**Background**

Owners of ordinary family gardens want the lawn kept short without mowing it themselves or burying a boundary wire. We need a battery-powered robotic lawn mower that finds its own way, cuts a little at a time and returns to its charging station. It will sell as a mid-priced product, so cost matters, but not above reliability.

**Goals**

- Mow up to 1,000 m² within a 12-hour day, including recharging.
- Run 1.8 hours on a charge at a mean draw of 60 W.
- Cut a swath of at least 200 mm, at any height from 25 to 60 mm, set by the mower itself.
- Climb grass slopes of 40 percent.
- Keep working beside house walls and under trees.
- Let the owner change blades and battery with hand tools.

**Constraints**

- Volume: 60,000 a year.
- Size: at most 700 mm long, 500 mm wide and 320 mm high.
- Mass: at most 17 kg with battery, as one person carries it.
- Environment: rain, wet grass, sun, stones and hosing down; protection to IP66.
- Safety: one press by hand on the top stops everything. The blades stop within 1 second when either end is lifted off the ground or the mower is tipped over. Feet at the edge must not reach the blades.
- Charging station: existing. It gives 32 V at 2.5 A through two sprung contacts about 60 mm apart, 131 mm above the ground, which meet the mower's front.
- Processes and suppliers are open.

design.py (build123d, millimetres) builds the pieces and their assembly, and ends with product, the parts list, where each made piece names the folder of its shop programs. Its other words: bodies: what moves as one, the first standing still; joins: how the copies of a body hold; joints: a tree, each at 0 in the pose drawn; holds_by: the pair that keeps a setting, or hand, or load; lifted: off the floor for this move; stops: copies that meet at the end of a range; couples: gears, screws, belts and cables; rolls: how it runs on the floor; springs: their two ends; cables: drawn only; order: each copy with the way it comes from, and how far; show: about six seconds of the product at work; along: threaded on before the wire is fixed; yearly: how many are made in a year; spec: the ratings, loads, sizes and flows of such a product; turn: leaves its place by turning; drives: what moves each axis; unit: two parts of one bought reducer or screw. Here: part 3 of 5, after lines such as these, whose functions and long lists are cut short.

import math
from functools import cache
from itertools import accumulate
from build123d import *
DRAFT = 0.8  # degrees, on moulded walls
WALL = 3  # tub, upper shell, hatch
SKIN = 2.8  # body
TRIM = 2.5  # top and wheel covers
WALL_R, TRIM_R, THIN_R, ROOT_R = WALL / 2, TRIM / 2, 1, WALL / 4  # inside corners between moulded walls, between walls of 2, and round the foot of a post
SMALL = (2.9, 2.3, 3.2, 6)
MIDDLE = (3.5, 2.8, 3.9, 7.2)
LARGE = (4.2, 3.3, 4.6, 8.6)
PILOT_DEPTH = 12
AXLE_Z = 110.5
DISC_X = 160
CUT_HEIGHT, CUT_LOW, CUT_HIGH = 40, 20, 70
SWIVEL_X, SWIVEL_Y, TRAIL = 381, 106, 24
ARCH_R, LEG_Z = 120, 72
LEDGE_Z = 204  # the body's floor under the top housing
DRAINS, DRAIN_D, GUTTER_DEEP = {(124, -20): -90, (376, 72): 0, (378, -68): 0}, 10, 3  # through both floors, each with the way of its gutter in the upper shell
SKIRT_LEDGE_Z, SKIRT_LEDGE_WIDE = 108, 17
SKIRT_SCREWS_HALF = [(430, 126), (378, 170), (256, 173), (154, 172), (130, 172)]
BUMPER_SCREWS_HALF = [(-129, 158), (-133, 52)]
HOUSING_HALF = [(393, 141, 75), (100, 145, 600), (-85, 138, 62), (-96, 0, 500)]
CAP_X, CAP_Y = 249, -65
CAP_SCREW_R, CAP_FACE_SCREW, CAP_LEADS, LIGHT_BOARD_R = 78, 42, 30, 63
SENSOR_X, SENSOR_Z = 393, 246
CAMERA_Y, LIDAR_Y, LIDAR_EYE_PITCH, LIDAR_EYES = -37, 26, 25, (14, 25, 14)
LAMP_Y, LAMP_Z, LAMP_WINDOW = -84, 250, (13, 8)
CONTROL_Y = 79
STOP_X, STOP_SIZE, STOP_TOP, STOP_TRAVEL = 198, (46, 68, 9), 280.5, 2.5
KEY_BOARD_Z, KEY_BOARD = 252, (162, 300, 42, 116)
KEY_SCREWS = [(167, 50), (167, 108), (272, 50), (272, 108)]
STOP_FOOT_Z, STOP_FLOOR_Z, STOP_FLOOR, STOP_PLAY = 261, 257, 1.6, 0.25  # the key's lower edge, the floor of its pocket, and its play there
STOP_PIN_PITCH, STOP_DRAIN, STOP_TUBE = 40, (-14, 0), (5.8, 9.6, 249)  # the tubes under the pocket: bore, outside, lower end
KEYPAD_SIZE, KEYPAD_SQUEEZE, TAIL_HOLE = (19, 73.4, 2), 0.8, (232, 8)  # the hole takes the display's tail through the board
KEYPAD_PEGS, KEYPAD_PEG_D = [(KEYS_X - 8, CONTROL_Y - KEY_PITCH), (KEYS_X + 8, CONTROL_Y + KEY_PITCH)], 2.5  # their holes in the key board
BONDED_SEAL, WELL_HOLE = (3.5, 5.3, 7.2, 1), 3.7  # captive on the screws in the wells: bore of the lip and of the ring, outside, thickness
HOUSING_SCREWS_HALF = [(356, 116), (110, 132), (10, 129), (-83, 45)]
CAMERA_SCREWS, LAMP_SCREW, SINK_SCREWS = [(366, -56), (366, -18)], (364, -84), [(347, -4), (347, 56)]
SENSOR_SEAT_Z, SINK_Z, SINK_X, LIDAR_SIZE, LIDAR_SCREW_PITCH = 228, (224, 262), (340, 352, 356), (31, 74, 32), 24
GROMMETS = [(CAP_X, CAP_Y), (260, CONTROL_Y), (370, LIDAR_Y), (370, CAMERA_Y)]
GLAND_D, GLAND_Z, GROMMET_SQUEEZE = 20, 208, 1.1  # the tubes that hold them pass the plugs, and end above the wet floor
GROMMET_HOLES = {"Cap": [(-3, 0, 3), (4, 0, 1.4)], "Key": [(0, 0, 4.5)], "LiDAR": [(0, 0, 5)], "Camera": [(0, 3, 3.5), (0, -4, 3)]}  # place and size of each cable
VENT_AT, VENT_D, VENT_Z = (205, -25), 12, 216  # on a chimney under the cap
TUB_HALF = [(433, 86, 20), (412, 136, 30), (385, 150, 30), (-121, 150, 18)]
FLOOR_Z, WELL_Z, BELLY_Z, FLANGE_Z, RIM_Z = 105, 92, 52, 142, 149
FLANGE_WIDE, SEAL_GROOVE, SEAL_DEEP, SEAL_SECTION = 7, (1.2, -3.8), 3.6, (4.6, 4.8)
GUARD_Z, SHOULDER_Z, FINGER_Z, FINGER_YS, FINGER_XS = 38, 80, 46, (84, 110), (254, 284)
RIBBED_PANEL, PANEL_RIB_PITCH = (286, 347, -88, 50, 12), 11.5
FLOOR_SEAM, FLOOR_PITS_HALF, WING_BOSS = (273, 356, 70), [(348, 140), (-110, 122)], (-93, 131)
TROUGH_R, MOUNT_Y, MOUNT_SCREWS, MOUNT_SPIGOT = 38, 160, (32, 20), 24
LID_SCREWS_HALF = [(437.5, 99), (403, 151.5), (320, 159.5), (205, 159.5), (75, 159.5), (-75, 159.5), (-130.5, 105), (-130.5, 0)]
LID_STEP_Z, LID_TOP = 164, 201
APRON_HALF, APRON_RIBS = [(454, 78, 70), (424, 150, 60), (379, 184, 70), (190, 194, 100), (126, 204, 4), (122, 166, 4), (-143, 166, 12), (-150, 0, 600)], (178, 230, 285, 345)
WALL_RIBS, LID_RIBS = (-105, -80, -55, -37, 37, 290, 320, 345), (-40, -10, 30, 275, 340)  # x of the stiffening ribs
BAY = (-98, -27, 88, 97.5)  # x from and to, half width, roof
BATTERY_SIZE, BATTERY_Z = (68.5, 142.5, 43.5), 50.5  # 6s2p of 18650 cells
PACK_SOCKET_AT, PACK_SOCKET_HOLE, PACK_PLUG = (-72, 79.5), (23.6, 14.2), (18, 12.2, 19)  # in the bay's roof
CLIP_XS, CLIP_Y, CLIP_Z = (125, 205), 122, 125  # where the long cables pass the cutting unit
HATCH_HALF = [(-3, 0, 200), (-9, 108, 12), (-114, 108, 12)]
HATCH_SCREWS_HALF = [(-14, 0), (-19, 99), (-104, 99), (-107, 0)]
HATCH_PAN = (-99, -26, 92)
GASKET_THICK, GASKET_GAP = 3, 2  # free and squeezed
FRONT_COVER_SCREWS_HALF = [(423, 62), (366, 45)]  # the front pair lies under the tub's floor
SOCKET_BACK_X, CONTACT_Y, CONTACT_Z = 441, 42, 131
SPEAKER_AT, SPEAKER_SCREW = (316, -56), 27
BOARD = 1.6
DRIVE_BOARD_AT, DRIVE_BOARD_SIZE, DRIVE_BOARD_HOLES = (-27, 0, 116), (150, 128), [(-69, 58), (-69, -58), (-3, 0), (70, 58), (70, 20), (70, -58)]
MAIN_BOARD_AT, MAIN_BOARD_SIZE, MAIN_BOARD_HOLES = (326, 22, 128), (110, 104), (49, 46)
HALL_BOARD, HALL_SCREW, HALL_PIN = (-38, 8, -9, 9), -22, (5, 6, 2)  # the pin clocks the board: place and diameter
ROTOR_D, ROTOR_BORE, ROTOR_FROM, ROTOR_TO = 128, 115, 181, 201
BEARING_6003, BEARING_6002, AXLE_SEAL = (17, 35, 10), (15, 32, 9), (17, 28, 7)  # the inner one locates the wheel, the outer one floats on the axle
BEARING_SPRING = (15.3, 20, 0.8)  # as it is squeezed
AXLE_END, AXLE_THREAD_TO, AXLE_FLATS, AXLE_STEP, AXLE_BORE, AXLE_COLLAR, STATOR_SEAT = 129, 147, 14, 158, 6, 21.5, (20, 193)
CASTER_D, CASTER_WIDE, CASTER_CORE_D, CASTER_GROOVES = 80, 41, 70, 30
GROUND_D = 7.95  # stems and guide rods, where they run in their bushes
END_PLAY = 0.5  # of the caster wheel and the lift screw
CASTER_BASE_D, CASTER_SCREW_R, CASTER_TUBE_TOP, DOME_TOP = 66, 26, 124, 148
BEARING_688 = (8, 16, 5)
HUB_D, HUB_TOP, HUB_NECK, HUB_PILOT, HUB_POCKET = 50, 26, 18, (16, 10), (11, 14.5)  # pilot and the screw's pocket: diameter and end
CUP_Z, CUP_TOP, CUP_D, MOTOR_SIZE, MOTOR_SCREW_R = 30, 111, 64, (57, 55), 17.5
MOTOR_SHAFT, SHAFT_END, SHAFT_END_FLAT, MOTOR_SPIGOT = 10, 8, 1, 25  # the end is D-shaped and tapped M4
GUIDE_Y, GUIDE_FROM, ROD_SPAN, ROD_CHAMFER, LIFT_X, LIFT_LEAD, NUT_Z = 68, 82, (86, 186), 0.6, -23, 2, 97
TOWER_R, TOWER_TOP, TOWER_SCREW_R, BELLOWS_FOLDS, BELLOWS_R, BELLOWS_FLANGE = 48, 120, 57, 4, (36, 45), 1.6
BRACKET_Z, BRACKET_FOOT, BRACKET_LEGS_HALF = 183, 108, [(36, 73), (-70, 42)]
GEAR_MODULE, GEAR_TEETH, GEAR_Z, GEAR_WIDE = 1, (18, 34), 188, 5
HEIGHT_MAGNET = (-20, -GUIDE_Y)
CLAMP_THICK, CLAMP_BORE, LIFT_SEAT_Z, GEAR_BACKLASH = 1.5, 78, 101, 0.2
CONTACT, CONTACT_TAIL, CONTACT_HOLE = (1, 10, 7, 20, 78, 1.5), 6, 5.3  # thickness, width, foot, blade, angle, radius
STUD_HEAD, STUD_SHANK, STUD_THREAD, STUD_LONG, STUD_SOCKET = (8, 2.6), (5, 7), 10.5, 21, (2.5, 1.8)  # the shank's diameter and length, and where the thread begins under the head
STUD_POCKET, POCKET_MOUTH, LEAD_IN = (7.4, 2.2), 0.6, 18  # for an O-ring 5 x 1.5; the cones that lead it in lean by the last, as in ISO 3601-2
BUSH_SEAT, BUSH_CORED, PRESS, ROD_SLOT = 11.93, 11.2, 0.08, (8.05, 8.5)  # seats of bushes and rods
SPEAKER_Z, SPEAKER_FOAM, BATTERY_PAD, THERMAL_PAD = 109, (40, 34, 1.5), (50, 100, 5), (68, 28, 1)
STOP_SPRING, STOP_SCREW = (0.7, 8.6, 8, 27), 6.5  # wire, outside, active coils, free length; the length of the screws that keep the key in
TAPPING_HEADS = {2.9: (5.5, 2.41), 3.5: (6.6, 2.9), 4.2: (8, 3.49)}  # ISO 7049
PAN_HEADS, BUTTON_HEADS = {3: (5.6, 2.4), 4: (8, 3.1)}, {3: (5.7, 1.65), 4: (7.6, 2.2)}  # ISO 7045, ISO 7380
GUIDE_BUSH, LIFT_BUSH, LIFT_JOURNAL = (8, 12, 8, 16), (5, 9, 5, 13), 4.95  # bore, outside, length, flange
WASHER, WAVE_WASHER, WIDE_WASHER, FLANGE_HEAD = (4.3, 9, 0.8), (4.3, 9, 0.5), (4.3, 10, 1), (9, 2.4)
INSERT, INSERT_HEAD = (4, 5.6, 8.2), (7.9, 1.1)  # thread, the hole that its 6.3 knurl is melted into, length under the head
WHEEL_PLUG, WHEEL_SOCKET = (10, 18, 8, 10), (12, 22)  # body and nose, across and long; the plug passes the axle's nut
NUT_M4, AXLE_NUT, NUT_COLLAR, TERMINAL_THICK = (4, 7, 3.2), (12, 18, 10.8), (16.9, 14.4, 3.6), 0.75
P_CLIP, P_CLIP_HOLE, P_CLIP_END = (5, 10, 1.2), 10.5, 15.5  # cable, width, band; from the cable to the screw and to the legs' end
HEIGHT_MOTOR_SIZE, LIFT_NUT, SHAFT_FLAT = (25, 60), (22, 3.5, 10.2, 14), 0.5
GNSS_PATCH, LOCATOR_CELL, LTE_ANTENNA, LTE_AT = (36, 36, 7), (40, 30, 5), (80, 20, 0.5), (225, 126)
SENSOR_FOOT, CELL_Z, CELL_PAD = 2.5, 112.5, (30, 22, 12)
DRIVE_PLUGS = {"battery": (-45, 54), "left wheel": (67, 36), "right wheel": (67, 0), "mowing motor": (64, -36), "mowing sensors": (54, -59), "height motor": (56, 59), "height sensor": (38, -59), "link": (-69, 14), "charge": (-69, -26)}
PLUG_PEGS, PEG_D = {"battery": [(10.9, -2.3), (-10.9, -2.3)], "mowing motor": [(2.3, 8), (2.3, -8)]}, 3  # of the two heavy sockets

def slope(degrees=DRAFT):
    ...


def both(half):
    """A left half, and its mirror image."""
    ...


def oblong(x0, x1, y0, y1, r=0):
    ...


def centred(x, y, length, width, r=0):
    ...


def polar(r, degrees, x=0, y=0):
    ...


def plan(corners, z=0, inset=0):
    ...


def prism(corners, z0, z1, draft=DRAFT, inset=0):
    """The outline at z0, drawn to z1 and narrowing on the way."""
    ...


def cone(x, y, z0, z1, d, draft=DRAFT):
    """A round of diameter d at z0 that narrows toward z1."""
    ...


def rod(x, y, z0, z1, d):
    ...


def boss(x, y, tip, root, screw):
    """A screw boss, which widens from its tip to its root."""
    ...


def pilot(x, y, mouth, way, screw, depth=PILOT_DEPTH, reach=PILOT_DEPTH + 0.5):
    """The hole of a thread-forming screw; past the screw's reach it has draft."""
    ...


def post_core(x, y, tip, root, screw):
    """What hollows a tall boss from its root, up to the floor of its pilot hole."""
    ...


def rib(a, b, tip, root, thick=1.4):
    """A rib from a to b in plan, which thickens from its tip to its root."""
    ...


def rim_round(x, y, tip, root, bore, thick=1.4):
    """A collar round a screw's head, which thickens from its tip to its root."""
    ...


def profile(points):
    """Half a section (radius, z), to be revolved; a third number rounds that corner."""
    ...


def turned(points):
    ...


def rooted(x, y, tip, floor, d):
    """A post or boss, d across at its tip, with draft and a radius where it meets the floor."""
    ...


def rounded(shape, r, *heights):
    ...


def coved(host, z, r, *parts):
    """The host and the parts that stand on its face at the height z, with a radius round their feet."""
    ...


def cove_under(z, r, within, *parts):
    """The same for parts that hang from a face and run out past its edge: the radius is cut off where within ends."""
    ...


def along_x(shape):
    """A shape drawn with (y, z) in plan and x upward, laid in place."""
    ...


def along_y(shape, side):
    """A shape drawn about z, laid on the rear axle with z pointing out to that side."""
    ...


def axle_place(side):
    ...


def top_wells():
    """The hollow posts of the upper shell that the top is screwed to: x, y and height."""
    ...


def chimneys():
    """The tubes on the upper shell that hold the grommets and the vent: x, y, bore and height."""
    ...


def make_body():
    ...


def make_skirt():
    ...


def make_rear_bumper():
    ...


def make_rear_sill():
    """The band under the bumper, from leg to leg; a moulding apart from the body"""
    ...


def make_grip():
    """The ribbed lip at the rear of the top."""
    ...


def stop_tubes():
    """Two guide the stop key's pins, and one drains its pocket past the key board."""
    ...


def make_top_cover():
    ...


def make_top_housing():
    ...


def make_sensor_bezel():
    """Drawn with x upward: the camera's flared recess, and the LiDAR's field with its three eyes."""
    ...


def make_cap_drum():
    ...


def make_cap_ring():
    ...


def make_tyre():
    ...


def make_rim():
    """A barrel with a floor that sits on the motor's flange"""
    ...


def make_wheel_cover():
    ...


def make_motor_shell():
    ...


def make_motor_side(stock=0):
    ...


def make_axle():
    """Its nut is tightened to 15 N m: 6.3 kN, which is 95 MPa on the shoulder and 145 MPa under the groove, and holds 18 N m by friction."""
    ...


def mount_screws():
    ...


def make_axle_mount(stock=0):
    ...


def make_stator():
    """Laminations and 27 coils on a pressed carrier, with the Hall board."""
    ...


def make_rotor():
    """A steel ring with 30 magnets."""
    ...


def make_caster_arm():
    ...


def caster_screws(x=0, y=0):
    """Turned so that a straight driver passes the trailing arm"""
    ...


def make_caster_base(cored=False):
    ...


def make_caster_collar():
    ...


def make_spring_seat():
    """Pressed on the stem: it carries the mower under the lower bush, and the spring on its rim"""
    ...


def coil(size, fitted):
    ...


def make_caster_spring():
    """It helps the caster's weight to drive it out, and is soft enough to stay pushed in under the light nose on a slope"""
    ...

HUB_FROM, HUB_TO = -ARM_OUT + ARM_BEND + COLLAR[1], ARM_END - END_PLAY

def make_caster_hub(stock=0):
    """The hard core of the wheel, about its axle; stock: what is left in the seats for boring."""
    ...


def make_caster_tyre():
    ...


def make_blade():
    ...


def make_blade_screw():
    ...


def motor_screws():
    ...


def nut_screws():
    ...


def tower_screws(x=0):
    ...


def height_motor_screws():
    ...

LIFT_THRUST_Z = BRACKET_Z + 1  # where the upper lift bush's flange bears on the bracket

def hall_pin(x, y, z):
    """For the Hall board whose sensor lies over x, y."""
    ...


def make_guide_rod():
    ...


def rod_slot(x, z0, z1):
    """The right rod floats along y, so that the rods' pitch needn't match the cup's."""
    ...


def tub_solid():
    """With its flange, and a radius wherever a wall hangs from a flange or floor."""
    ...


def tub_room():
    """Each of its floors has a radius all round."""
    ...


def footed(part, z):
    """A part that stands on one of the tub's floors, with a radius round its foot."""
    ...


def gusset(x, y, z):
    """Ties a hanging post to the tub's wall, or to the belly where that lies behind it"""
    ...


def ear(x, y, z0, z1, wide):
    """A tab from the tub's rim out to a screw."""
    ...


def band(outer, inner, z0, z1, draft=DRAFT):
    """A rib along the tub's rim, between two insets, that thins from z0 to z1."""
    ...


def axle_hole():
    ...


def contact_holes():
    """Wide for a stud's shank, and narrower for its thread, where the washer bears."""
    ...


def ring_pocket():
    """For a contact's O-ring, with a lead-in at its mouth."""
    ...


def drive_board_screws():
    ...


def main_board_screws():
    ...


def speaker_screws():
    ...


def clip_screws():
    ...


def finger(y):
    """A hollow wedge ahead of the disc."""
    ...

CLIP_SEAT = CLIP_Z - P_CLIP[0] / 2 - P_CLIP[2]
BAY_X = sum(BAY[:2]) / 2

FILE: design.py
def make_chassis():
    floor, well, flange = FLOOR_Z + WALL, WELL_Z + WALL, FLANGE_Z + WALL
    (x0, x1, half, roof), (cell_x, cell_y, _) = BAY, MAIN_BOARD_AT
    swivels, lift_angle = [(SWIVEL_X, s * SWIVEL_Y) for s in (1, -1)], math.degrees(math.atan2(GUIDE_Y, LIFT_X))
    hanging = [(*p, SKIRT_LEDGE_Z + 2) for p in both(SKIRT_SCREWS_HALF)] + [(*p, LEG_Z + SKIN) for p in both(BUMPER_SCREWS_HALF)]
    from_below = [(*p, FLOOR_Z, MIDDLE) for p in both(FRONT_COVER_SCREWS_HALF) + [q for swivel in swivels for q in caster_screws(*swivel)]] + [(*p, BELLY_Z, LARGE) for p in both(HATCH_SCREWS_HALF)]
    from_above = ([(*p, TOWER_TOP + BELLOWS_FLANGE, well, MIDDLE) for p in tower_screws(DISC_X)] + [(DISC_X + x, y, BRACKET_FOOT, well, MIDDLE) for x, y in both(BRACKET_LEGS_HALF)]
                  + [(*p, DRIVE_BOARD_AT[2], roof + WALL if p[0] < x1 else well, SMALL) for p in drive_board_screws()] + [(*p, MAIN_BOARD_AT[2], floor, SMALL) for p in main_board_screws()] + [(*p, SPEAKER_Z + 7, floor, SMALL) for p in speaker_screws()]
                  + [(*p, CLIP_SEAT, well, LARGE) for p in clip_screws()])
    with BuildPart() as tub:
        add(tub_solid())
        # Rim: the ribs of the seal's groove, and an ear for each screw
        add([prism(both(TUB_HALF), flange, RIM_Z, DRAFT, SEAL_GROOVE[1] - 2),
             *[ear(x, y, FLANGE_Z, flange, 11) for x, y in both(LID_SCREWS_HALF)], *[ear(x, y, FLANGE_Z, flange, 14) for x, y, _ in hanging], *[cone(x, y, flange, RIM_Z, 7.8) for x, y in both(LID_SCREWS_HALF)],
             *[boss(x, y, z, FLANGE_Z + 1, MIDDLE) for x, y, z in hanging], *[gusset(*post) for post in hanging], prism(centred(*SKIRT_SCREWS_HALF[2], 9, 14.4), FLANGE_Z, flange, 0),  # the last is the gate's pad
             *[rib((x, s * 148), (x, s * (149.5 + FLANGE_WIDE)), FLANGE_Z - 14, FLANGE_Z + 1) for s in (1, -1) for x in (-100, -55, 55, 100, 180, 230, 285, 345)],
             *[prism(oblong(-42, 42, *sorted((s * 146.2, s * 149.3))), FLOOR_Z + 1, AXLE_Z - TROUGH_R - 3) for s in (1, -1)],
             *[along_y(part, s) for s in (1, -1) for part in (cone(0, 0, MOUNT_Y, 148, MOUNT_SPIGOT + 8.4, -DRAFT), *[boss(x, y, MOUNT_Y, 148, LARGE) for x, y in mount_screws()])],
             *[along_x(cone(s * CONTACT_Y, CONTACT_Z, SOCKET_BACK_X, TUB_HALF[0][0] - 1, STUD_POCKET[0] + 4, -DRAFT)) for s in (1, -1)],
             # Underside: fingers ahead of the disc, rings round the casters, walls round the troughs, ribs and bosses beside the belly, the ribbed panel and the seam beside it
             *[finger(s * y) for s in (1, -1) for y in FINGER_YS], *[rib((x, s * 116), (x, s * 147), AXLE_Z - TROUGH_R - 2, FLOOR_Z + 1, 1.6) for s in (1, -1) for x in (TROUGH_R + 3, -TROUGH_R - 3)],
             *[cone(x, y, FLOOR_Z - 9, FLOOR_Z + 1, 8.6, -DRAFT) for x, y in both([WING_BOSS])], rib((FLOOR_SEAM[0], FLOOR_SEAM[2]), FLOOR_SEAM[1:], FLOOR_Z - 1, FLOOR_Z + 1),
             *[Pos(x, y) * turned([(35.7, FLOOR_Z + 1), (35.9, FLOOR_Z - 4), (37.7, FLOOR_Z - 4), (37.9, FLOOR_Z + 1)]) for x, y in swivels],
             *[rib((x, s * 115), (x, s * 147), FLOOR_Z - 8, FLOOR_Z + 1) for s in (1, -1) for x in (-59, -77, -95)], *[rib((-TROUGH_R - 3, s * WING_BOSS[1]), (-112, s * WING_BOSS[1]), FLOOR_Z - 7, FLOOR_Z + 1) for s in (1, -1)],
             prism(oblong(*RIBBED_PANEL), FLOOR_Z + 0.4, FLOOR_Z - 1.2, 50)])
        add([tub_room(), band(SEAL_GROOVE[1], SEAL_GROOVE[0], RIM_Z, RIM_Z - SEAL_DEEP)], mode=Mode.SUBTRACT)
        # Inside: battery bay, tower of the cutting unit, domes over the casters, seats and bosses
        add([footed(prism(oblong(x0, x1, -half, half, 3), BELLY_Z + 1, roof + WALL, DRAFT, -WALL), BELLY_Z + WALL), footed(cone(DISC_X, 0, WELL_Z + 1, TOWER_TOP, 2 * (TOWER_R + WALL + 0.5)), well),
             *[footed(cone(x, y, FLOOR_Z + 1, DOME_TOP, 27), floor) for x, y in swivels],
             *[part for x, y in swivels for part in (boss(x + HALL_SCREW, y, DOME_TOP, FLOOR_Z + 1, SMALL), hall_pin(x, y, DOME_TOP))],
             *[part for s in (1, -1) for part in (cone(DISC_X, s * GUIDE_Y, WELL_Z + 1, CUT_LOW + GUIDE_FROM - 2, 14), cone(DISC_X, s * GUIDE_Y, WELL_Z + 1, ROD_SPAN[0] - TRIM, 14))], cone(DISC_X + LIFT_X, GUIDE_Y, WELL_Z + 1, LIFT_SEAT_Z, 14.6),
             *[rib((x, s * 138), (x, s * 148), FLANGE_Z - 4, floor - 1, 1.2) for s in (1, -1) for x in WALL_RIBS], *[rib(polar(TOWER_R + 2, a, DISC_X), polar(100, a, DISC_X), well + 9, well - 1) for a in (0, 25, -25, 165, -165, 65, -65)],
             rib(polar(TOWER_R + 2, lift_angle, DISC_X), polar(100, lift_angle, DISC_X), LIFT_SEAT_Z - 0.5, well - 1, 1.8),
             *[rib((cell_x + s * 12, cell_y - 19), (cell_x + s * 12, cell_y + 19), CELL_Z + 4, floor - 1) for s in (1, -1)], *[rib((cell_x - 24, cell_y + s * 8), (cell_x + 24, cell_y + s * 8), CELL_Z + 4, floor - 1) for s in (1, -1)],
             Pos(*SPEAKER_AT) * turned([(20.4, floor - 1), (22.2, floor - 1), (22.1, floor + 2.5), (20.5, floor + 2.5)]),
             *[rooted(x, y, z + PILOT_DEPTH + 2.5, z + WALL, screw[3]) for x, y, z, screw in from_below], *[rooted(x, y, z, root, screw[3]) for x, y, z, root, screw in from_above]])
        px0, px1, py0, py1, _ = RIBBED_PANEL
        add([rounded(prism(oblong(x0, x1, -half, half, 3), BELLY_Z, roof), WALL_R, roof), prism(centred(*PACK_SOCKET_AT, *PACK_SOCKET_HOLE), roof - 1, roof + WALL + 1, 0), prism(centred(*PACK_SOCKET_AT, PACK_SOCKET_HOLE[0] + 4, PACK_SOCKET_HOLE[1]), roof - 1, roof, 0),
             cone(DISC_X, 0, WELL_Z, TOWER_TOP, 2 * TOWER_R + 0.8), *[rounded(cone(x, y, FLOOR_Z, DOME_TOP - TRIM, 21), WALL_R, DOME_TOP - TRIM) for x, y in swivels],
             *[part for x, y in swivels for part in (pilot(x + HALL_SCREW, y, DOME_TOP, -1, SMALL), post_core(x + HALL_SCREW, y, DOME_TOP, FLOOR_Z, SMALL))],
             rod(DISC_X, GUIDE_Y, ROD_SPAN[0], TOWER_TOP, GROUND_D - PRESS), rod_slot(DISC_X, ROD_SPAN[0], TOWER_TOP), rod(DISC_X + LIFT_X, GUIDE_Y, well, TOWER_TOP, LIFT_BUSH[1] - PRESS),
             *[pilot(x, y, z, 1, screw, PILOT_DEPTH + 0.5) for x, y, z, screw in from_below], *[pilot(x, y, z, -1, screw, max(z - root, 9)) for x, y, z, root, screw in from_above],
             *[part for x, y, z in hanging for part in (pilot(x, y, z, 1, MIDDLE), post_core(x, y, z, flange, MIDDLE))], *[rod(x, y, FLANGE_Z - 1, RIM_Z + 1, MIDDLE[2]) for x, y in both(LID_SCREWS_HALF)],
             *[along_y(part, s) for s in (1, -1) for part in (axle_hole(), rod(0, 0, MOUNT_Y - 1.6, MOUNT_Y, MOUNT_SPIGOT + 5.4), *[pilot(x, y, MOUNT_Y, -1, LARGE, 11) for x, y in mount_screws()])],
             prism(centred(cell_x, cell_y, *LOCATOR_CELL[:2]), CELL_Z, CELL_Z + 5, -2, -0.2), *contact_holes(), *[along_x(Pos(s * CONTACT_Y, CONTACT_Z, SOCKET_BACK_X) * ring_pocket()) for s in (1, -1)],
             *[prism(centred((px0 + px1) / 2, py0 + 11.5 + k * PANEL_RIB_PITCH, px1 - px0 - 7, 4.2), FLOOR_Z - 1.4, FLOOR_Z - 0.2, 45) for k in range(11)],
             prism(oblong(*RIBBED_PANEL), FLOOR_Z - 0.01, FLOOR_Z + 0.8, 0, -1.6).cut(prism(oblong(*RIBBED_PANEL), FLOOR_Z - 1, FLOOR_Z + 1, 0, -0.4)),
             *[prism(centred((px0 + px1) / 2, y, 29, 1.8), FLOOR_Z - 2, FLOOR_Z + 0.6, 0) for y in (py0 + 3.5, py1 - 3.5)],
             *[rod(x, y, FLOOR_Z - 1, FLOOR_Z + 1.2, 3) for x, y in both(FLOOR_PITS_HALF)], *[cone(x, y, FLOOR_Z - 9.01, FLOOR_Z, 5) for x, y in both([WING_BOSS])],
             *[prism(centred(SPEAKER_AT[0], py0 + 11.5 + k * PANEL_RIB_PITCH, long, 1.6), FLOOR_Z - 1, floor + 1, 0) for k, long in ((1, 26), (2, 32), (3, 14))]], mode=Mode.SUBTRACT)
        # Ribs that keep the battery from sliding, and leave room for its plug
        add([rib((BAY_X + a * 27, s * (BATTERY_SIZE[1] / 2 + 0.75)), (BAY_X + a * 27, s * (half + 1)), BELLY_Z + 10, roof + 1, 1.2) for a in (1, -1) for s in (1, -1)])
    return tub.part


def make_shell_seal():
    """Closed-cell sponge, squeezed by 25%: 0.3 N/mm, or 33 N on each screw."""
    wide, high = SEAL_SECTION
    middle = sum(SEAL_GROOVE) / 2
    with BuildPart() as seal:
        add(band(middle - wide / 2, middle + wide / 2, RIM_Z - SEAL_DEEP, RIM_Z - SEAL_DEEP + high, 2))
    return seal.part


def lid_solid(depth=0):
    """The lid's outside, or the room that lies depth inside it; the step is too narrow for outside radii of more than a wall."""
    foot, step, top = RIM_Z - 3.5 * bool(depth), LID_STEP_Z - depth, LID_TOP - depth
    convex, concave = (WALL_R, WALL) if depth else (WALL, WALL_R)
    lower, upper = prism(both(TUB_HALF), foot, step, DRAFT, 2.2 + depth), prism(both(HOUSING_HALF), top, step - 1, -DRAFT, 2.5 + depth)
    return coved(rounded(lower, convex, step), step, concave, rounded(upper, WALL_R + WALL - depth, top))


def gutter(at, way, grow=0):
    """A channel in the lid's roof, from a drain out over the edge."""
    floor = LID_TOP - GUTTER_DEEP - grow
    channel = rounded(prism(oblong(-DRAIN_D / 2, 150, -DRAIN_D / 2, DRAIN_D / 2, 3), floor, LID_TOP + 1, -2, -grow), WALL_R + grow, floor)
    if grow:
        channel = coved(prism(oblong(-20, 170, -20, 20), LID_TOP - grow, LID_TOP, 0), LID_TOP - grow, WALL_R, channel)
    return Pos(*at) * Rot(0, 0, way) * channel


def make_upper_shell():
    """The lid of the sealed room, under body and top."""
    flange, spacers = RIM_Z + WALL, both(HOUSING_SCREWS_HALF[2:3])  # between the arches the body has no floor
    with BuildPart() as lid:
        add(coved(prism(both(APRON_HALF), RIM_Z, flange, 0), flange, WALL_R, lid_solid()))  # the apron closes the gap to the body
        # The apron's ribs; the spigot in the tub; bosses and posts
        add([*[rib((x, s * 159), (x, s * 184), RIM_Z - 2.5, RIM_Z + 1) for s in (1, -1) for x in APRON_RIBS], prism(both(TUB_HALF), RIM_Z, RIM_Z - 3, DRAFT, 3.3),
             *[rooted(x, y, LEDGE_Z, LID_TOP, MIDDLE[3]) for x, y in spacers],
             *[rooted(x, y, RIM_Z + 12, flange, MIDDLE[3]) for x, y in both(LID_SCREWS_HALF)], *[rooted(x, y, z, LID_TOP, 12.8) for x, y, z in top_wells()],
             *[rooted(x, y, z, LID_TOP, d + 2 * WALL) for x, y, d, z in chimneys()]])
        add(lid_solid(WALL).cut(*[gutter(*drain, WALL) for drain in DRAINS.items()]), mode=Mode.SUBTRACT)
        add([*[rooted(x, y, LID_TOP - PILOT_DEPTH - 2, LID_TOP - WALL, MIDDLE[3]) for x, y in both(HOUSING_SCREWS_HALF)], *[rib((x, -118), (x, 118), LID_TOP - 13, LID_TOP - 1) for x in LID_RIBS],
             *[rib((x, y), (x - 5, y), LID_TOP - PILOT_DEPTH - 1, LID_TOP - 1, 5) for x, y in both(HOUSING_SCREWS_HALF[3:])]])
        add([*[pilot(x, y, RIM_Z, 1, MIDDLE, 10) for x, y in both(LID_SCREWS_HALF)], *[pilot(x, y, LEDGE_Z if (x, y) in spacers else LID_TOP, -1, MIDDLE, 14.5 if (x, y) in spacers else PILOT_DEPTH) for x, y in both(HOUSING_SCREWS_HALF)],
             *[part for x, y, z in top_wells() for part in (cone(x, y, z - TRIM, LID_TOP - WALL, 8, -DRAFT), rod(x, y, z - 5, z + 1, WELL_HOLE))],
             *[cone(x, y, z + 0.01, LID_TOP - WALL - 0.01, d, -DRAFT) for x, y, d, z in chimneys()], *[gutter(*drain) for drain in DRAINS.items()]], mode=Mode.SUBTRACT)
    return lid.part


HATCH_Z = BELLY_Z - GASKET_GAP - WALL


def make_battery_hatch():
    x0, x1, half = HATCH_PAN
    with BuildPart() as hatch:
        extrude(plan(both(HATCH_HALF), HATCH_Z), WALL, dir=(0, 0, 1))
        add([prism(oblong(x0, x1, -half, half, 8), HATCH_Z, HATCH_Z - WALL, 30), *[cone(x, y, HATCH_Z + 1, BELLY_Z, 8.6) for x, y in both(HATCH_SCREWS_HALF)],
             *[rib((x0 + 2, s * y), (HATCH_HALF[2][0] + 1, s * y), HATCH_Z - 2.4, HATCH_Z + 1, 1.8) for s in (1, -1) for y in (12, 36, 60, 84)],
             *[rim_round(x, y, HATCH_Z - 2.5, HATCH_Z + 1, 9.6) for x, y in both(HATCH_SCREWS_HALF)]])
        add([prism(oblong(x0, x1, -half, half, 8), HATCH_Z + WALL, HATCH_Z, 30, 1.5), *[rod(x, y, 40, 60, LARGE[2]) for x, y in both(HATCH_SCREWS_HALF)]], mode=Mode.SUBTRACT)
    return hatch.part


def gasket_outline(inset):
    x0, x1, half = HATCH_PAN
    return oblong(x0 + inset, x1 - inset, inset - half, half - inset, 8 - inset)


def make_hatch_gasket():
    with BuildPart() as gasket:
        extrude(plan(gasket_outline(-3.5)).cut(plan(gasket_outline(1.5))), GASKET_THICK, dir=(0, 0, 1))
    return gasket.part


def make_battery_pad():
    with BuildPart() as pad:
        extrude(plan(centred(0, 0, *BATTERY_PAD[:2], 4)), BATTERY_PAD[2], dir=(0, 0, 1))
    return pad.part


def make_cell_pad():
    with BuildPart() as pad:
        extrude(plan(centred(0, 0, *CELL_PAD[:2], 4)), CELL_PAD[2], dir=(0, 0, 1))
    return pad.part


def make_front_cover():
    plate, rear, side = FLOOR_Z - TRIM, 358, 64
    pan, bar = both([(445, 55, 4), (400, 54, 14), (385, 43, 10)]), both([(454, 68, 6), (435, 77, 6)])
    with BuildPart() as cover:
        extrude(plan(both([(457, 70, 4), (431, 82, 4), (412, side, 8), (rear, side, 6)]), plate), TRIM, dir=(0, 0, 1))
        add([prism(pan, plate, plate - 10, 14), prism(bar, plate, plate - 13, 10)])
        # The rim round its rear half, ribs from there to the pan, and collars round the screws
        edge = oblong(rear, 440, -side, side, 6)
        add([prism(edge, plate + 1, plate - 3, DRAFT, 0.4).cut(prism(edge, plate + 2, plate - 4, -DRAFT, 2), prism(oblong(412, 450, -80, 80), 90, 110, 0)),
             *[rib((rear + 1, y), (388, y), plate - 2.6, plate + 1) for y in (-22, 0, 22)], *[rib((x, s * y), (x, s * (side - 1)), plate - 2.6, plate + 1) for s in (1, -1) for x, y in ((378, 22), (395, 48))],
             *[rim_round(x, y, plate - 3, plate + 1, 8.4, 1.2) for x, y in both(FRONT_COVER_SCREWS_HALF)]])
        add([prism(pan, FLOOR_Z, plate - 10 + TRIM, 14, 2), prism(bar, FLOOR_Z, plate - 13 + TRIM, 10, 2), *[rod(x, y, 90, 110, MIDDLE[2]) for x, y in both(FRONT_COVER_SCREWS_HALF)]], mode=Mode.SUBTRACT)
    return cover.part


def make_speaker_foam():
    with BuildPart() as foam:
        with BuildSketch():
            Circle(SPEAKER_FOAM[0] / 2)
            Circle(SPEAKER_FOAM[1] / 2, mode=Mode.SUBTRACT)
        extrude(amount=SPEAKER_FOAM[2])
    return foam.part


def make_speaker_bracket():
    """Presses the speaker's rim onto its foam"""
    edge, ring = both([(20, 6, 8), (5, SPEAKER_SCREW + 5, 4), (-5, SPEAKER_SCREW + 5, 4), (-20, 6, 8)]), turned([(18, 1.2), (19.7, 1.2), (19.9, 9), (17.8, 9)])
    with BuildPart() as bracket:
        extrude(plan(edge, 7), 2, dir=(0, 0, 1))
        add([ring, cove_under(7, THIN_R, prism(edge, 0, 9, 0), ring)])
        with Locations((0, 0, 8)):
            Cylinder(12, 4, mode=Mode.SUBTRACT)
            with Locations((0, SPEAKER_SCREW), (0, -SPEAKER_SCREW)):
                Cylinder(SMALL[2] / 2, 4, mode=Mode.SUBTRACT)
    return bracket.part


def make_charging_contact():
    """A foot under the screw, and a stiff blade that the station's sprung contact slides up on."""
    thick, wide, foot, leaf, angle, radius = CONTACT
    with BuildPart() as contact:
        with BuildSketch(Plane.XZ):
            with BuildLine():
                start, way = Vector(foot, thick + radius), lambda a, r: Vector(polar(r, a - 90))
                tip = Vector(polar(leaf, angle))
                Polyline(start + way(0, radius), (-CONTACT_TAIL, thick), (-CONTACT_TAIL, 0), start + way(0, radius + thick))
                for r in (radius, radius + thick):
                    ThreePointArc(*[start + way(angle * k / 2, r) for k in range(3)])
                Polyline(start + way(angle, radius), start + way(angle, radius) + tip, start + way(angle, radius + thick) + tip, start + way(angle, radius + thick))
            make_face()
        extrude(amount=wide / 2, both=True)
        Cylinder(CONTACT_HOLE / 2, 3, mode=Mode.SUBTRACT)
    return contact.part


def stud_section():
    """Head, the plain shank that the O-ring seals on, and M4. The thread passes clear through the squeezed ring, and a cone then leads the greased ring onto the shank."""
    (head, high), (shank, plain), blank = STUD_HEAD, STUD_SHANK, 1.77
    return [(0, high), (head / 2 - 1.2, high), (head / 2, high - 1.2), (head / 2, 0), (shank / 2, 0), (shank / 2, -plain), (blank, -plain - (shank / 2 - blank) / slope(LEAD_IN)),
            (blank, -STUD_THREAD), (2, -STUD_THREAD), (2, -STUD_LONG), (0, -STUD_LONG)]


def make_contact_stud():
    with BuildPart() as stud:
        revolve(profile(stud_section()), Axis.Z)
        with BuildSketch(Plane.XY.offset(STUD_HEAD[1])):
            RegularPolygon(STUD_SOCKET[0] / 2, 6, major_radius=False)
        extrude(amount=-STUD_SOCKET[1], mode=Mode.SUBTRACT)
    return stud.part


def sink_outline():
    """The extrusion's section: a plate, four fins and two screw ports."""
    rear, plate, face = SINK_X
    y0, y1 = LIDAR_Y - LIDAR_SIZE[1] / 2, LIDAR_Y + LIDAR_SIZE[1] / 2
    teeth = sorted([(LIDAR_Y + k * 12, 1, rear) for k in (-1.5, -0.5, 0.5, 1.5)] + [(y, 3.6, x - 3.6) for x, y in SINK_SCREWS], reverse=True)
    return [(face, y0), (face, y1), (plate, y1), *[p for y, half, x in teeth for p in ((plate, y + half), (x, y + half), (x, y - half), (plate, y - half))], (plate, y0)]


def lidar_screws():
    return [(LIDAR_Y + s * LIDAR_SCREW_PITCH / 2, SENSOR_Z) for s in (1, -1)]


def make_heat_sink():
    with BuildPart() as sink:
        with BuildSketch(Plane.XY.offset(SINK_Z[0])):
            Polygon(*sink_outline(), align=None)
            with Locations(*SINK_SCREWS):
                Circle(MIDDLE[1] / 2, mode=Mode.SUBTRACT)
        extrude(amount=SINK_Z[1] - SINK_Z[0])
        add([along_x(rod(y, z, SINK_X[1] - 1, SINK_X[2] + 1, 3.4)) for y, z in lidar_screws()], mode=Mode.SUBTRACT)
    return sink.part


def make_thermal_pad():
    with BuildPart() as pad:
        with BuildSketch():
            Rectangle(*THERMAL_PAD[:2])
            with Locations(*[(y - LIDAR_Y, 0) for y, _ in lidar_screws()]):
                Circle(2.5, mode=Mode.SUBTRACT)
        extrude(amount=THERMAL_PAD[2])
    return pad.part


def make_stop_spring():
    return coil(STOP_SPRING, STOP_TOP - 2 - STOP_FLOOR_Z)


# ---------------------------------------------------------------- Bare boards
def board_shapes():
    """For each board: its outline (a radius if it is round) and its holes (x, y, diameter)."""
    x0, x1, y0, y1 = KEY_BOARD
    return {"drive": (centred(0, 0, *DRIVE_BOARD_SIZE, 3), [(x, y, SMALL[2]) for x, y in DRIVE_BOARD_HOLES]),
            "main": (centred(0, 0, *MAIN_BOARD_SIZE, 3), [(x - MAIN_BOARD_AT[0], y - MAIN_BOARD_AT[1], SMALL[2]) for x, y in main_board_screws()]),
            "key": (oblong(x0, x1, y0, y1, 4), [(x, y, SMALL[2]) for x, y in KEY_SCREWS] + [(x, y, STOP_TUBE[1] + 1.2) for x, y in stop_tubes()] + [(TAIL_HOLE[0], CONTROL_Y, TAIL_HOLE[1])] + [(*p, KEYPAD_PEG_D) for p in KEYPAD_PEGS]),
            "light": (LIGHT_BOARD_R, [(0, CAP_FACE_SCREW, SMALL[2]), (0, -CAP_FACE_SCREW, SMALL[2]), (CAP_LEADS, 0, 6)]),
            "hall": (oblong(*HALL_BOARD, 2), [(HALL_SCREW, 0, SMALL[2]), (*HALL_PIN[:2], HALL_PIN[2] + 0.2)])}


def bare_board(name, pegs=()):
    edge, holes = board_shapes()[name]
    with BuildPart() as board:
        with BuildSketch():
            add(plan(edge)) if isinstance(edge, list) else Circle(edge)
            for x, y, d in [*holes, *pegs]:
                with Locations((x, y)):
                    Circle(d / 2, mode=Mode.SUBTRACT)
        extrude(amount=BOARD)
    return board.part


def make_drive_board():
    return bare_board("drive", [(DRIVE_PLUGS[name][0] + x, DRIVE_PLUGS[name][1] + y, PEG_D) for name, spots in PLUG_PEGS.items() for x, y in spots])


def make_main_board():
    return bare_board("main")


def make_key_board():
    return bare_board("key")


def make_light_board():
    return bare_board("light")


def make_hall_board():
    return bare_board("hall")


# ---------------------------------------------------------------- Bought parts
def make_screw(d, length, head, point=0, socket=0):
    """A headed screw with a hexagon socket or a cross recess; point: the length of a thread-forming tip."""
    wide, high = head
    tip = [(d / 10, -length), (d / 2, point - length)] if point else [(0.39 * d, -length), (d / 2, 0.12 * d - length)]
    with BuildPart() as screw:
        revolve(profile([(0, -length), *tip, (d / 2, 0), (wide / 2, 0), (wide / 2, high * (0.15 if socket else 0.5)), (wide * 0.44, high * (0.5 if socket else 0.8)), (wide * (0.22 if socket else 0.3), high), (0, high)]), Axis.Z)
        with BuildSketch(Plane.XY.offset(high)):
            if socket:
                RegularPolygon(socket / 2, 6, major_radius=False)
            else:
                Rectangle(wide / 2, wide / 9)
                Rectangle(wide / 9, wide / 2)
        extrude(amount=-0.6 * high, mode=Mode.SUBTRACT)
    return screw.part


def make_tapping_screw(kind, length):
    return make_screw(kind[0], length, TAPPING_HEADS[kind[0]], point=0.8 * kind[0])


def make_button_screw(d, length):
    return make_screw(d, length, BUTTON_HEADS[d], socket=2.5 if d == 4 else 2)


def make_insert():
    """Drawn at the size of its hole, with its head on z = 0."""
    (thread, hole, long), (head, high) = INSERT, INSERT_HEAD
    r = (hole + PRESS) / 2
    with BuildPart() as insert:
        revolve(profile([(thread / 2, -long), (r - 0.2, -long), (r, 0.8 - long), (r, 0), (head / 2, 0), (head / 2, high), (thread / 2, high)]), Axis.Z)
    return insert.part


def make_nut(d, flats, high, collar=None):
    """collar: that of a lock nut, round its nylon ring."""
    with BuildPart() as nut:
        with BuildSketch():
            RegularPolygon(flats / 2, 6, major_radius=False)
            Circle(d / 2, mode=Mode.SUBTRACT)
        extrude(amount=high)
        if collar:
            revolve(profile([(d / 2, high), (collar[0] / 2, high), (collar[1] / 2, high + collar[2]), (d / 2, high + collar[2])]), Axis.Z)
    return nut.part


def make_ring(bore, outside, high):
    """A washer or a magnet."""
    with BuildPart() as ring:
        revolve(profile([(bore / 2, 0), (outside / 2, 0), (outside / 2, high), (bore / 2, high)]), Axis.Z)
    return ring.part


def make_seal_lip():
    """The rubber inside a bonded seal's steel ring; it stands proud on both faces, and its thin edge holds on the screw."""
    r, ring, thick, proud = BONDED_SEAL[0] / 2, BONDED_SEAL[1] / 2, BONDED_SEAL[3], 0.15
    side = [(r, 0.4 * thick), (r + 0.3, 0.4 * thick), (r + 0.35, -proud), (ring - 0.1, -proud), (ring, 0)]
    with BuildPart() as lip:
        revolve(profile([*side, *[(x, thick - z) for x, z in side[::-1]]]), Axis.Z)
    return lip.part


def make_p_clip():
    d, wide, thick = P_CLIP
    r, bend, upper = (d + thick) / 2, 1 + thick / 2, 1.5 * thick + 0.2
    fall = math.degrees(math.asin((r + thick / 2 - upper - bend) / (r + bend)))
    knee = polar(r + bend, fall)[0]
    with BuildPart() as clip:
        with BuildLine(Plane.XZ) as path:
            Line((P_CLIP_END, thick / 2), (0, thick / 2))
            CenterArc((0, r + thick / 2), r, -90, -270 - fall)
            CenterArc((knee, upper + bend), bend, 180 - fall, 90 + fall)
            Line((knee, upper), (P_CLIP_END, upper))
        with BuildSketch(Plane((P_CLIP_END, 0, thick / 2), x_dir=(0, 1, 0), z_dir=(-1, 0, 0))):
            Rectangle(wide, thick)
        sweep(path=path.line)
        with Locations((P_CLIP_HOLE, 0)):
            Cylinder(2.2, 10, mode=Mode.SUBTRACT)
        fillet(clip.edges().filter_by(Axis.Z).group_by(Axis.X)[-1], 0.4 * wide)
    return clip.part


def make_pack_socket():
    """Its flange lies under the bay's roof, on z = 0; two ears spring out above the roof."""
    (long, wide), (a, b, _), top = PACK_SOCKET_HOLE, PACK_PLUG, 14
    body, ear = a / 2 + 0.8, long / 2 + 0.6
    with BuildPart() as socket:
        extrude(plan(centred(0, 0, 2 * body, wide - 0.2), -10), 10 + top, dir=(0, 0, 1))
        extrude(plan(centred(0, 0, long + 3.6, wide - 0.2)), 1.5, dir=(0, 0, -1))
        extrude(plan(centred(0, 0, long - 0.2, wide - 0.2)), WALL - 0.6, dir=(0, 0, 1))
        with BuildSketch(Plane.XZ):
            for s in (1, -1):
                Polygon(*[(s * x, z) for x, z in ((ear - 1, WALL + 0.05), (ear, WALL + 0.05), (body + 0.9, top), (body - 0.1, top))][::s], align=None)
            Polygon((body - 0.1, -9), (body + 0.7, -6), (body - 0.1, -6), align=None)  # the ramp that the plug's latch drops behind
        extrude(amount=3, both=True)
        extrude(plan(centred(0, 0, a + 0.2, b + 0.2), -10), 9, dir=(0, 0, 1), mode=Mode.SUBTRACT)
    return socket.part


def make_pack_plug():
    """Drawn as it sits in its socket, with its thumb latch."""
    a, b, long = PACK_PLUG
    foot, hook, arm = -1 - long, a / 2 + 0.9, a / 2 + 1.7
    with BuildPart() as plug:
        extrude(plan(centred(0, 0, a, b), foot), long, dir=(0, 0, 1))
        with BuildSketch(Plane.XZ):
            Polygon((0, foot + 3), (arm, foot + 3), (arm, foot), (arm + 1, foot), (arm + 1, -3.5), (arm, -3.5), (hook, -5.9), (arm, -5.9), (arm, foot + 4.5), (0, foot + 4.5), align=None)
        extrude(amount=2, both=True)
    return plug.part


def make_bearing(bore, outside, width):
    """The inner ring with its raceway, and the outer ring with its row of balls and its seals."""
    race, deep, half = round(bore + (outside - bore) * 0.32, 1) / 2, (outside - bore) / 12, width / 2
    raceway = lambda play: [(race + play, 0), (race + play, half * 0.6 + play), (race - deep + play, half * 0.8 + play), (race - deep + play, half * 1.2 - play), (race + play, half * 1.4 - play), (race + play, width)]
    with BuildPart() as inner:
        revolve(profile([(bore / 2, 0), *raceway(0), (bore / 2, width)]), Axis.Z)
    with BuildPart() as outer:
        revolve(profile([(outside / 2, 0), *raceway(0.02), (outside / 2, width)]), Axis.Z)
    return inner.part, outer.part


def make_o_ring(bore, cord):
    with BuildPart() as ring:
        Torus((bore + cord) / 2, cord / 2)
    return ring.part


def make_bush(bore, outside, length, flange):
    with BuildPart() as bush:
        revolve(profile([(bore / 2, 2.4 - length), (bore / 2 + 0.4, 2 - length), (outside / 2 - 0.4, 2 - length), (outside / 2, 2.4 - length), (outside / 2, 0), (flange / 2, 0), (flange / 2, 2), (bore / 2 + 0.4, 2), (bore / 2, 1.6)]), Axis.Z)
    return bush.part


def make_shaft_seal():
    r, outside, wide = AXLE_SEAL[0] / 2 - 0.15, AXLE_SEAL[1] / 2, AXLE_SEAL[2]
    with BuildPart() as seal:
        revolve(profile([(outside - 0.4, 0), (outside, 0.7), (outside, wide - 0.7), (outside - 0.4, wide), (outside - 1.5, wide), (outside - 1.5, 2), (r + 2.1, 2), (r + 2.5, wide - 0.4), (r + 1.6, wide - 0.4), (r, 5), (r + 1.4, 2), (r + 1.5, 0)]), Axis.Z)
    return seal.part


def make_grommet(name):
    """A bung with its flange on z = 0 and a domed top. It is slit to each hole, and wraps round the finished leads; its tube squeezes the slits shut."""
    r, long = GLAND_D / 2 + GROMMET_SQUEEZE, GLAND_Z - LID_TOP + WALL
    with BuildPart() as grommet:
        revolve(profile([(0, -2), (r + 1, -2), (r + 1.5, -1.5), (r + 1.5, 0), (r, 0), (r, long - 1), (r - 2, long + 0.5), (r - 4, long + 1), (0, long + 1)]), Axis.Z)
        add([rod(x, y, -3, long + 2, d) for x, y, d in GROMMET_HOLES[name]], mode=Mode.SUBTRACT)
    return grommet.part


def make_wheel_plug():
    """Moulded on the motor's lead; its stem closes the axle's bore."""
    (d, long, nose, reach), end = WHEEL_PLUG, AXLE_END
    stem = (AXLE_BORE + PRESS) / 2
    with BuildPart() as plug:
        revolve(profile([(0, end - long - reach), (nose / 2 - 0.5, end - long - reach), (nose / 2, end - long - reach + 0.5), (nose / 2, end - long), (d / 2, end - long), (d / 2, end), (stem, end), (stem, end + 7), (stem - 0.4, end + 8), (0, end + 8)]), Axis.Z)
    return plug.part

def make_wheel_socket():
    (_, body, nose, reach), (d, long) = WHEEL_PLUG, WHEEL_SOCKET
    mouth, grip = AXLE_END - body, (nose - PRESS) / 2
    with BuildPart() as socket:
        revolve(profile([(0, mouth - long), (3.5, mouth - long), (d / 2, mouth - long + 7), (d / 2, mouth), (grip + 0.4, mouth), (grip, mouth - 0.5), (grip, mouth - reach - 0.5), (0, mouth - reach - 0.5)]), Axis.Z)
    return socket.part


def make_ring_terminal():
    with BuildPart() as terminal:
        with BuildSketch():
            Circle(4)
            with Locations((4, 0)):
                Rectangle(8, 2.8)
            Circle(WASHER[0] / 2, mode=Mode.SUBTRACT)
        extrude(amount=TERMINAL_THICK)
        with BuildSketch(Plane.YZ.offset(7)):
            with Locations((0, 1.65)):
                Circle(2.15)
        extrude(amount=10)
    return terminal.part


def make_speaker():
    with BuildPart() as speaker:
        revolve(profile([(0, -1), (6, -2.2), (17.4, -0.5), (17.4, 0), (20, 0), (20, -1.2), (17.1, -1.2), (16.7, -3.5), (8.5, -3.5), (8.5, -5.5), (0, -5.5)]), Axis.Z)
    return speaker.part


def make_slab(length, width, high, r=1):
    """The outside of a battery, a display or an antenna."""
    with BuildPart() as slab:
        extrude(plan(centred(0, 0, length, width, r)), high, dir=(0, 0, 1))
    return slab.part


MOTOR_FACE = CUP_Z + WALL


def make_mowing_motor():
    r, top = MOTOR_SIZE[0] / 2, MOTOR_FACE + MOTOR_SIZE[1]
    with BuildPart() as case:
        revolve(profile([(MOTOR_SHAFT / 2, MOTOR_FACE - 2), (MOTOR_SPIGOT / 2, MOTOR_FACE - 2), (MOTOR_SPIGOT / 2, MOTOR_FACE), (r - 0.5, MOTOR_FACE), (r, MOTOR_FACE + 0.5), (r, top - 2), (r - 2, top), (0, top), (0, top - 8),
                         (13, top - 8), (13, MOTOR_FACE + 8), (MOTOR_SHAFT / 2, MOTOR_FACE + 8)]), Axis.Z)
        add([rod(x, y, MOTOR_FACE, MOTOR_FACE + 8, 4) for x, y in motor_screws()], mode=Mode.SUBTRACT)
    return case.part


SHAFT_TIP = HUB_POCKET[1] + 0.5


def make_mowing_rotor():
    r, end, top = MOTOR_SHAFT / 2 - 0.02, SHAFT_END / 2 - 0.02, MOTOR_FACE + MOTOR_SIZE[1] - 8
    with BuildPart() as rotor:
        revolve(profile([(2, SHAFT_TIP), (end - 0.4, SHAFT_TIP), (end, SHAFT_TIP + 0.4), (end, HUB_TOP), (r, HUB_TOP), (r, MOTOR_FACE + 8), (12.6, MOTOR_FACE + 8), (12.6, top), (0, top), (0, SHAFT_TIP + 10), (2, SHAFT_TIP + 10)]), Axis.Z)
        add(prism(oblong(-10, SHAFT_END_FLAT - end, -5, 5), SHAFT_TIP, HUB_TOP, 0), mode=Mode.SUBTRACT)
    return rotor.part


def make_height_motor():
    """The gearbox's face lies on z = 0."""
    d, long = HEIGHT_MOTOR_SIZE
    with BuildPart() as case:
        revolve(profile([(2, 2.5), (3.5, 2.5), (3.5, 0), (d / 2, 0), (d / 2, -23), (d / 2 - 0.3, -23), (d / 2 - 0.3, -long), (0, -long), (0, -9), (4, -9), (4, -6), (2, -6)]), Axis.Z)
        add([rod(0, y - GUIDE_Y, 0, -5, 3) for _, y in height_motor_screws()], mode=Mode.SUBTRACT)
    return case.part


def make_height_motor_shaft():
    top = GEAR_Z + GEAR_WIDE - BRACKET_Z
    with BuildPart() as shaft:
        revolve(profile([(0, -9), (3.9, -9), (3.9, -6), (2, -6), (2, top), (0, top)]), Axis.Z)
        add(prism(oblong(2 - SHAFT_FLAT, 5, -5, 5), top - GEAR_WIDE, top, 0), mode=Mode.SUBTRACT)
    return shaft.part


def make_lift_screw():
    journal, low, high, top = LIFT_JOURNAL / 2, LIFT_SEAT_Z + 2, LIFT_THRUST_Z - 2 - END_PLAY, GEAR_Z + GEAR_WIDE
    with BuildPart() as screw:
        revolve(profile([(0, low - 6), (journal - 0.4, low - 6), (journal, low - 5.6), (journal, low), (4, low), (4, high), (journal, high), (journal, top), (0, top)]), Axis.Z)
        add(prism(oblong(journal - SHAFT_FLAT, 5, -5, 5), GEAR_Z, top, 0), mode=Mode.SUBTRACT)
    return screw.part


def make_lift_nut():
    flange, thick, barrel, long = LIFT_NUT
    with BuildPart() as nut:
        revolve(profile([(4.02, 0), (flange / 2, 0), (flange / 2, thick), (barrel / 2, thick), (barrel / 2, long), (4.02, long)]), Axis.Z)
        with Locations(*[(0, y - GUIDE_Y) for _, y in nut_screws()]):
            Cylinder(SMALL[2] / 2, 20, mode=Mode.SUBTRACT)
    return nut.part


LIDAR_BACK = SINK_X[2] + THERMAL_PAD[2] - 0.15


def make_lidar():
    """Drawn with x upward: a receiver's lens between two emitters."""
    front = SENSOR_X - 4.8
    with BuildPart() as lidar:
        extrude(plan(centred(LIDAR_Y, SENSOR_Z, *LIDAR_SIZE[1:], 4), LIDAR_BACK), front - LIDAR_BACK, dir=(0, 0, 1))
        add([Pos(LIDAR_Y + (k - 1) * LIDAR_EYE_PITCH, SENSOR_Z + 1) * turned([(0, front), (d / 2, front), (d / 2, front + 3.2), (d / 2 - 1.2, front + 3.2), (d / 2 - 1.6, front + 2.2), (d / 5, front + 3.4), (0, front + 3.6)]) for k, d in enumerate(LIDAR_EYES)])
        add([rod(y, z, LIDAR_BACK, LIDAR_BACK + 7, 3) for y, z in lidar_screws()], mode=Mode.SUBTRACT)
    return lidar.part


def make_camera():
    x, back, eye = CAMERA_SCREWS[0][0], SENSOR_X - 10.3, SENSOR_Z + 3
    with BuildPart() as camera:
        extrude(plan(oblong(x - 5, x + 10, CAMERA_Y - 24, CAMERA_Y + 24, 4), SENSOR_SEAT_Z), SENSOR_FOOT, dir=(0, 0, 1))
        add([prism(oblong(x, back, CAMERA_Y - 12, CAMERA_Y + 12, 2), SENSOR_SEAT_Z, eye + 12, 0), along_x(Pos(CAMERA_Y, eye) * turned([(0, back), (7, back), (7, back + 4.5), (5.5, back + 4.5), (3, back + 5.8), (0, back + 6.2)]))])
        with Locations(*CAMERA_SCREWS):
            Cylinder(SMALL[2] / 2, 600, mode=Mode.SUBTRACT)
    return camera.part


def make_headlight():
    x, y = LAMP_SCREW
    with BuildPart() as lamp:
        extrude(plan(oblong(x - 5, x + 10, y - 6, y + 6, 3), SENSOR_SEAT_Z), SENSOR_FOOT, dir=(0, 0, 1))
        add([prism(oblong(x + 6, x + 19, y - 9, y + 9, 2), SENSOR_SEAT_Z, LAMP_Z + 7, 0), along_x(prism(centred(LAMP_Y, LAMP_Z, *LAMP_WINDOW, 2), x + 18, SENSOR_X - 4.5, 0))])
        with Locations(LAMP_SCREW):
            Cylinder(SMALL[2] / 2, 600, mode=Mode.SUBTRACT)
    return lamp.part


# ---------------------------------------------------------------- Places
def down(spots, z, frame=Location()):
    """For screws that point down, with their heads on z."""
    return [frame * Pos(x, y, z) for x, y in spots]


def up(spots, z, frame=Location()):
    return [place * Rot(180, 0, 0) for place in down(spots, z, frame)]


SIDES = (1, -1)  # left, right
AXLES = [axle_place(side) for side in SIDES]
SWIVELS = [Pos(SWIVEL_X, side * SWIVEL_Y) for side in SIDES]
CASTER_AXLES = [swivel * Pos(-TRAIL, 0, CASTER_D / 2) * Rot(-90, 0, 0) for swivel in SWIVELS]
MODULE, CUTTER = Pos(DISC_X, 0), Pos(DISC_X, 0, CUT_HEIGHT)
CAP, STOP, FRONT = Pos(CAP_X, CAP_Y), Pos(STOP_X, CONTROL_Y), Plane.YZ.location
HALL_PLACES = [*[swivel * Pos(0, 0, DOME_TOP) for swivel in SWIVELS], MODULE * Pos(*HEIGHT_MAGNET, BRACKET_Z + WALL)]
CONTACTS = [Plane((SOCKET_BACK_X + TRIM, side * CONTACT_Y, CONTACT_Z), x_dir=(0, -side, 0), z_dir=(1, 0, 0)).location for side in SIDES]
STUD_X = TUB_HALF[0][0] - WALL - 0.18
STUDS = [Plane((STUD_X, side * CONTACT_Y, CONTACT_Z), x_dir=(0, -side, 0), z_dir=(-1, 0, 0)).location for side in SIDES]
RODS, PACK_SOCKET = [(0, GUIDE_Y), (0, -GUIDE_Y)], Pos(*PACK_SOCKET_AT, BAY[3])
ANTENNA = Plane((LTE_AT[0], TUB_HALF[2][1] - WALL - (FLANGE_Z - LTE_AT[1]) * slope(), LTE_AT[1]), x_dir=(1, 0, 0), z_dir=(0, -1, slope())).location  # on the tub's left wall
CLIPS = [Pos(x, side * CLIP_Y, CLIP_SEAT) * Rot(0, 0, -90 * side) for side in SIDES for x in CLIP_XS]


if __name__ == "__main__":
    small_short, small, middle, middle_long = (make_tapping_screw(*size) for size in ((SMALL, 9.5), (SMALL, 13), (MIDDLE, 13), (MIDDLE, 16)))
    large, large_long, button_m4, button_m3 = make_tapping_screw(LARGE, 13), make_tapping_screw(LARGE, 16), make_button_screw(4, 8), make_button_screw(3, 6)
    pan_m4 = {length: make_screw(4, length, PAN_HEADS[4]) for length in (8, 10, 14)}
    pan_m3, washer, magnet, insert = make_screw(3, 10, PAN_HEADS[3]), make_ring(*WASHER), make_ring(0, 6, 3), make_insert()
    wheel_inner, wheel_outer = make_bearing(*BEARING_6002)
    locating_inner, locating_outer = make_bearing(*BEARING_6003)
    caster_inner, caster_outer = make_bearing(*BEARING_688)
    guide_bush, lift_bush, shaft_seal, terminal = make_bush(*GUIDE_BUSH), make_bush(*LIFT_BUSH), make_shaft_seal(), make_ring_terminal()
    motor_ring, mount_ring, axle_ring, contact_ring = make_o_ring(ROTOR_D, 1.5), make_o_ring(MOUNT_SPIGOT, 2), make_o_ring(9.5, 1.5), make_o_ring(STUD_SHANK[0], 1.5)
    axle_nut, contact_nut, lift_magnet, wave_washer, wide_washer = make_nut(*AXLE_NUT, NUT_COLLAR), make_nut(*NUT_M4), make_ring(4, 12, 3), make_ring(*WAVE_WASHER), make_ring(*WIDE_WASHER)
    seal_ring, seal_lip, p_clip = make_ring(*BONDED_SEAL[1:]), make_seal_lip(), make_p_clip()
    tyre, rim, wheel_cover, motor_shell, motor_side = make_tyre(), make_rim(), make_wheel_cover(), make_motor_shell(), make_motor_side()
    axle, axle_mount, stator, rotor = make_axle(), make_axle_mount(), make_stator(), make_rotor()
    caster_base, caster_arm, caster_collar, caster_hub, caster_tyre = make_caster_base(), make_caster_arm(), make_caster_collar(), make_caster_hub(), make_caster_tyre()
    blade, blade_screw, guide_rod, hall_board = make_blade(), make_blade_screw(), make_guide_rod(), make_hall_board()
    battery_pad, contact, stud, stop_spring = make_battery_pad(), make_charging_contact(), make_contact_stud(), make_stop_spring()
    spring_seat, caster_spring, wheel_plug, wheel_socket, bearing_spring = make_spring_seat(), make_caster_spring(), make_wheel_plug(), make_wheel_socket(), make_ring(*BEARING_SPRING)
    flange_screw = make_screw(SMALL[0], STOP_SCREW, FLANGE_HEAD, point=0.8 * SMALL[0])
    seal_places = [Pos(x, y, z - TRIM - BONDED_SEAL[3]) for x, y, z in top_wells()]
    caster_bearings = [place * Pos(0, 0, z) for place in CASTER_AXLES for z in (HUB_FROM, HUB_TO - BEARING_688[2])]
    assembly = Compound(children=[
        Location() * make_chassis(),  # Chassis-1
        Location() * make_shell_seal(),  # Shell seal-1
        Location() * make_upper_shell(),  # Upper shell-1
        *[place * middle_long for place in up(both(LID_SCREWS_HALF), FLANGE_Z)],  # Shell screw
        Pos(*GROMMETS[0], LID_TOP - WALL) * make_grommet("Cap"),  # Cap grommet-1
        Pos(*GROMMETS[1], LID_TOP - WALL) * make_grommet("Key"),  # Key grommet-1
        Pos(*GROMMETS[2], LID_TOP - WALL) * make_grommet("LiDAR"),  # LiDAR grommet-1
        Pos(*GROMMETS[3], LID_TOP - WALL) * make_grommet("Camera"),  # Camera grommet-1
        Pos(*VENT_AT, VENT_Z) * make_ring(0, VENT_D + 5, 0.4),  # Vent membrane-1
        ANTENNA * make_slab(*LTE_ANTENNA),  # Cellular antenna-1
        Location() * make_body(),  # Body-1
        Location() * make_skirt(),  # Skirt-1
        *[place * middle for place in up(both(SKIRT_SCREWS_HALF), SKIRT_LEDGE_Z - 1)],  # Skirt screw
        Location() * make_rear_bumper(),  # Rear bumper-1
        Location() * make_rear_sill(),  # Rear sill-1
        *[place * middle_long for place in up(both(BUMPER_SCREWS_HALF), LEG_Z - TRIM)],  # Bumper screw
        Location() * make_front_cover(),  # Front cover-1
        *[place * middle for place in up(both(FRONT_COVER_SCREWS_HALF), FLOOR_Z - TRIM)],  # Front cover screw

        Location() * make_top_housing(),  # Top housing-1
        *[place * middle_long for place in down(both(HOUSING_SCREWS_HALF), LEDGE_Z + TRIM)],  # Housing screw
        Location() * make_top_cover(),  # Top cover-1
        Location() * make_grip(),  # Grip-1
        *[place * seal_ring for place in seal_places],  # Bonded seal ring
        *[place * seal_lip for place in seal_places],  # Bonded seal lip
        *[place * Rot(180, 0, 0) * middle for place in seal_places],  # Top screw
        FRONT * make_sensor_bezel(),  # Sensor bezel-1
        FRONT * make_lidar(),  # LiDAR-1
        FRONT * Pos(LIDAR_Y, SENSOR_Z, SINK_X[2]) * make_thermal_pad(),  # Thermal pad-1
        Location() * make_heat_sink(),  # Heat sink-1
        *[place * pan_m3 for place in up(lidar_screws(), SINK_X[1], FRONT)],  # LiDAR screw
        *[place * middle for place in up(SINK_SCREWS, SINK_Z[0] - TRIM)],  # Heat sink screw
        Location() * make_camera(),  # Camera-1
        Location() * make_headlight(),  # Headlight-1
        *[place * small for place in down([*CAMERA_SCREWS, LAMP_SCREW], SENSOR_SEAT_Z + SENSOR_FOOT)],  # Sensor screw
        CAP * make_cap_drum(),  # Cap drum-1
        CAP * make_cap_ring(),  # Cap ring-1
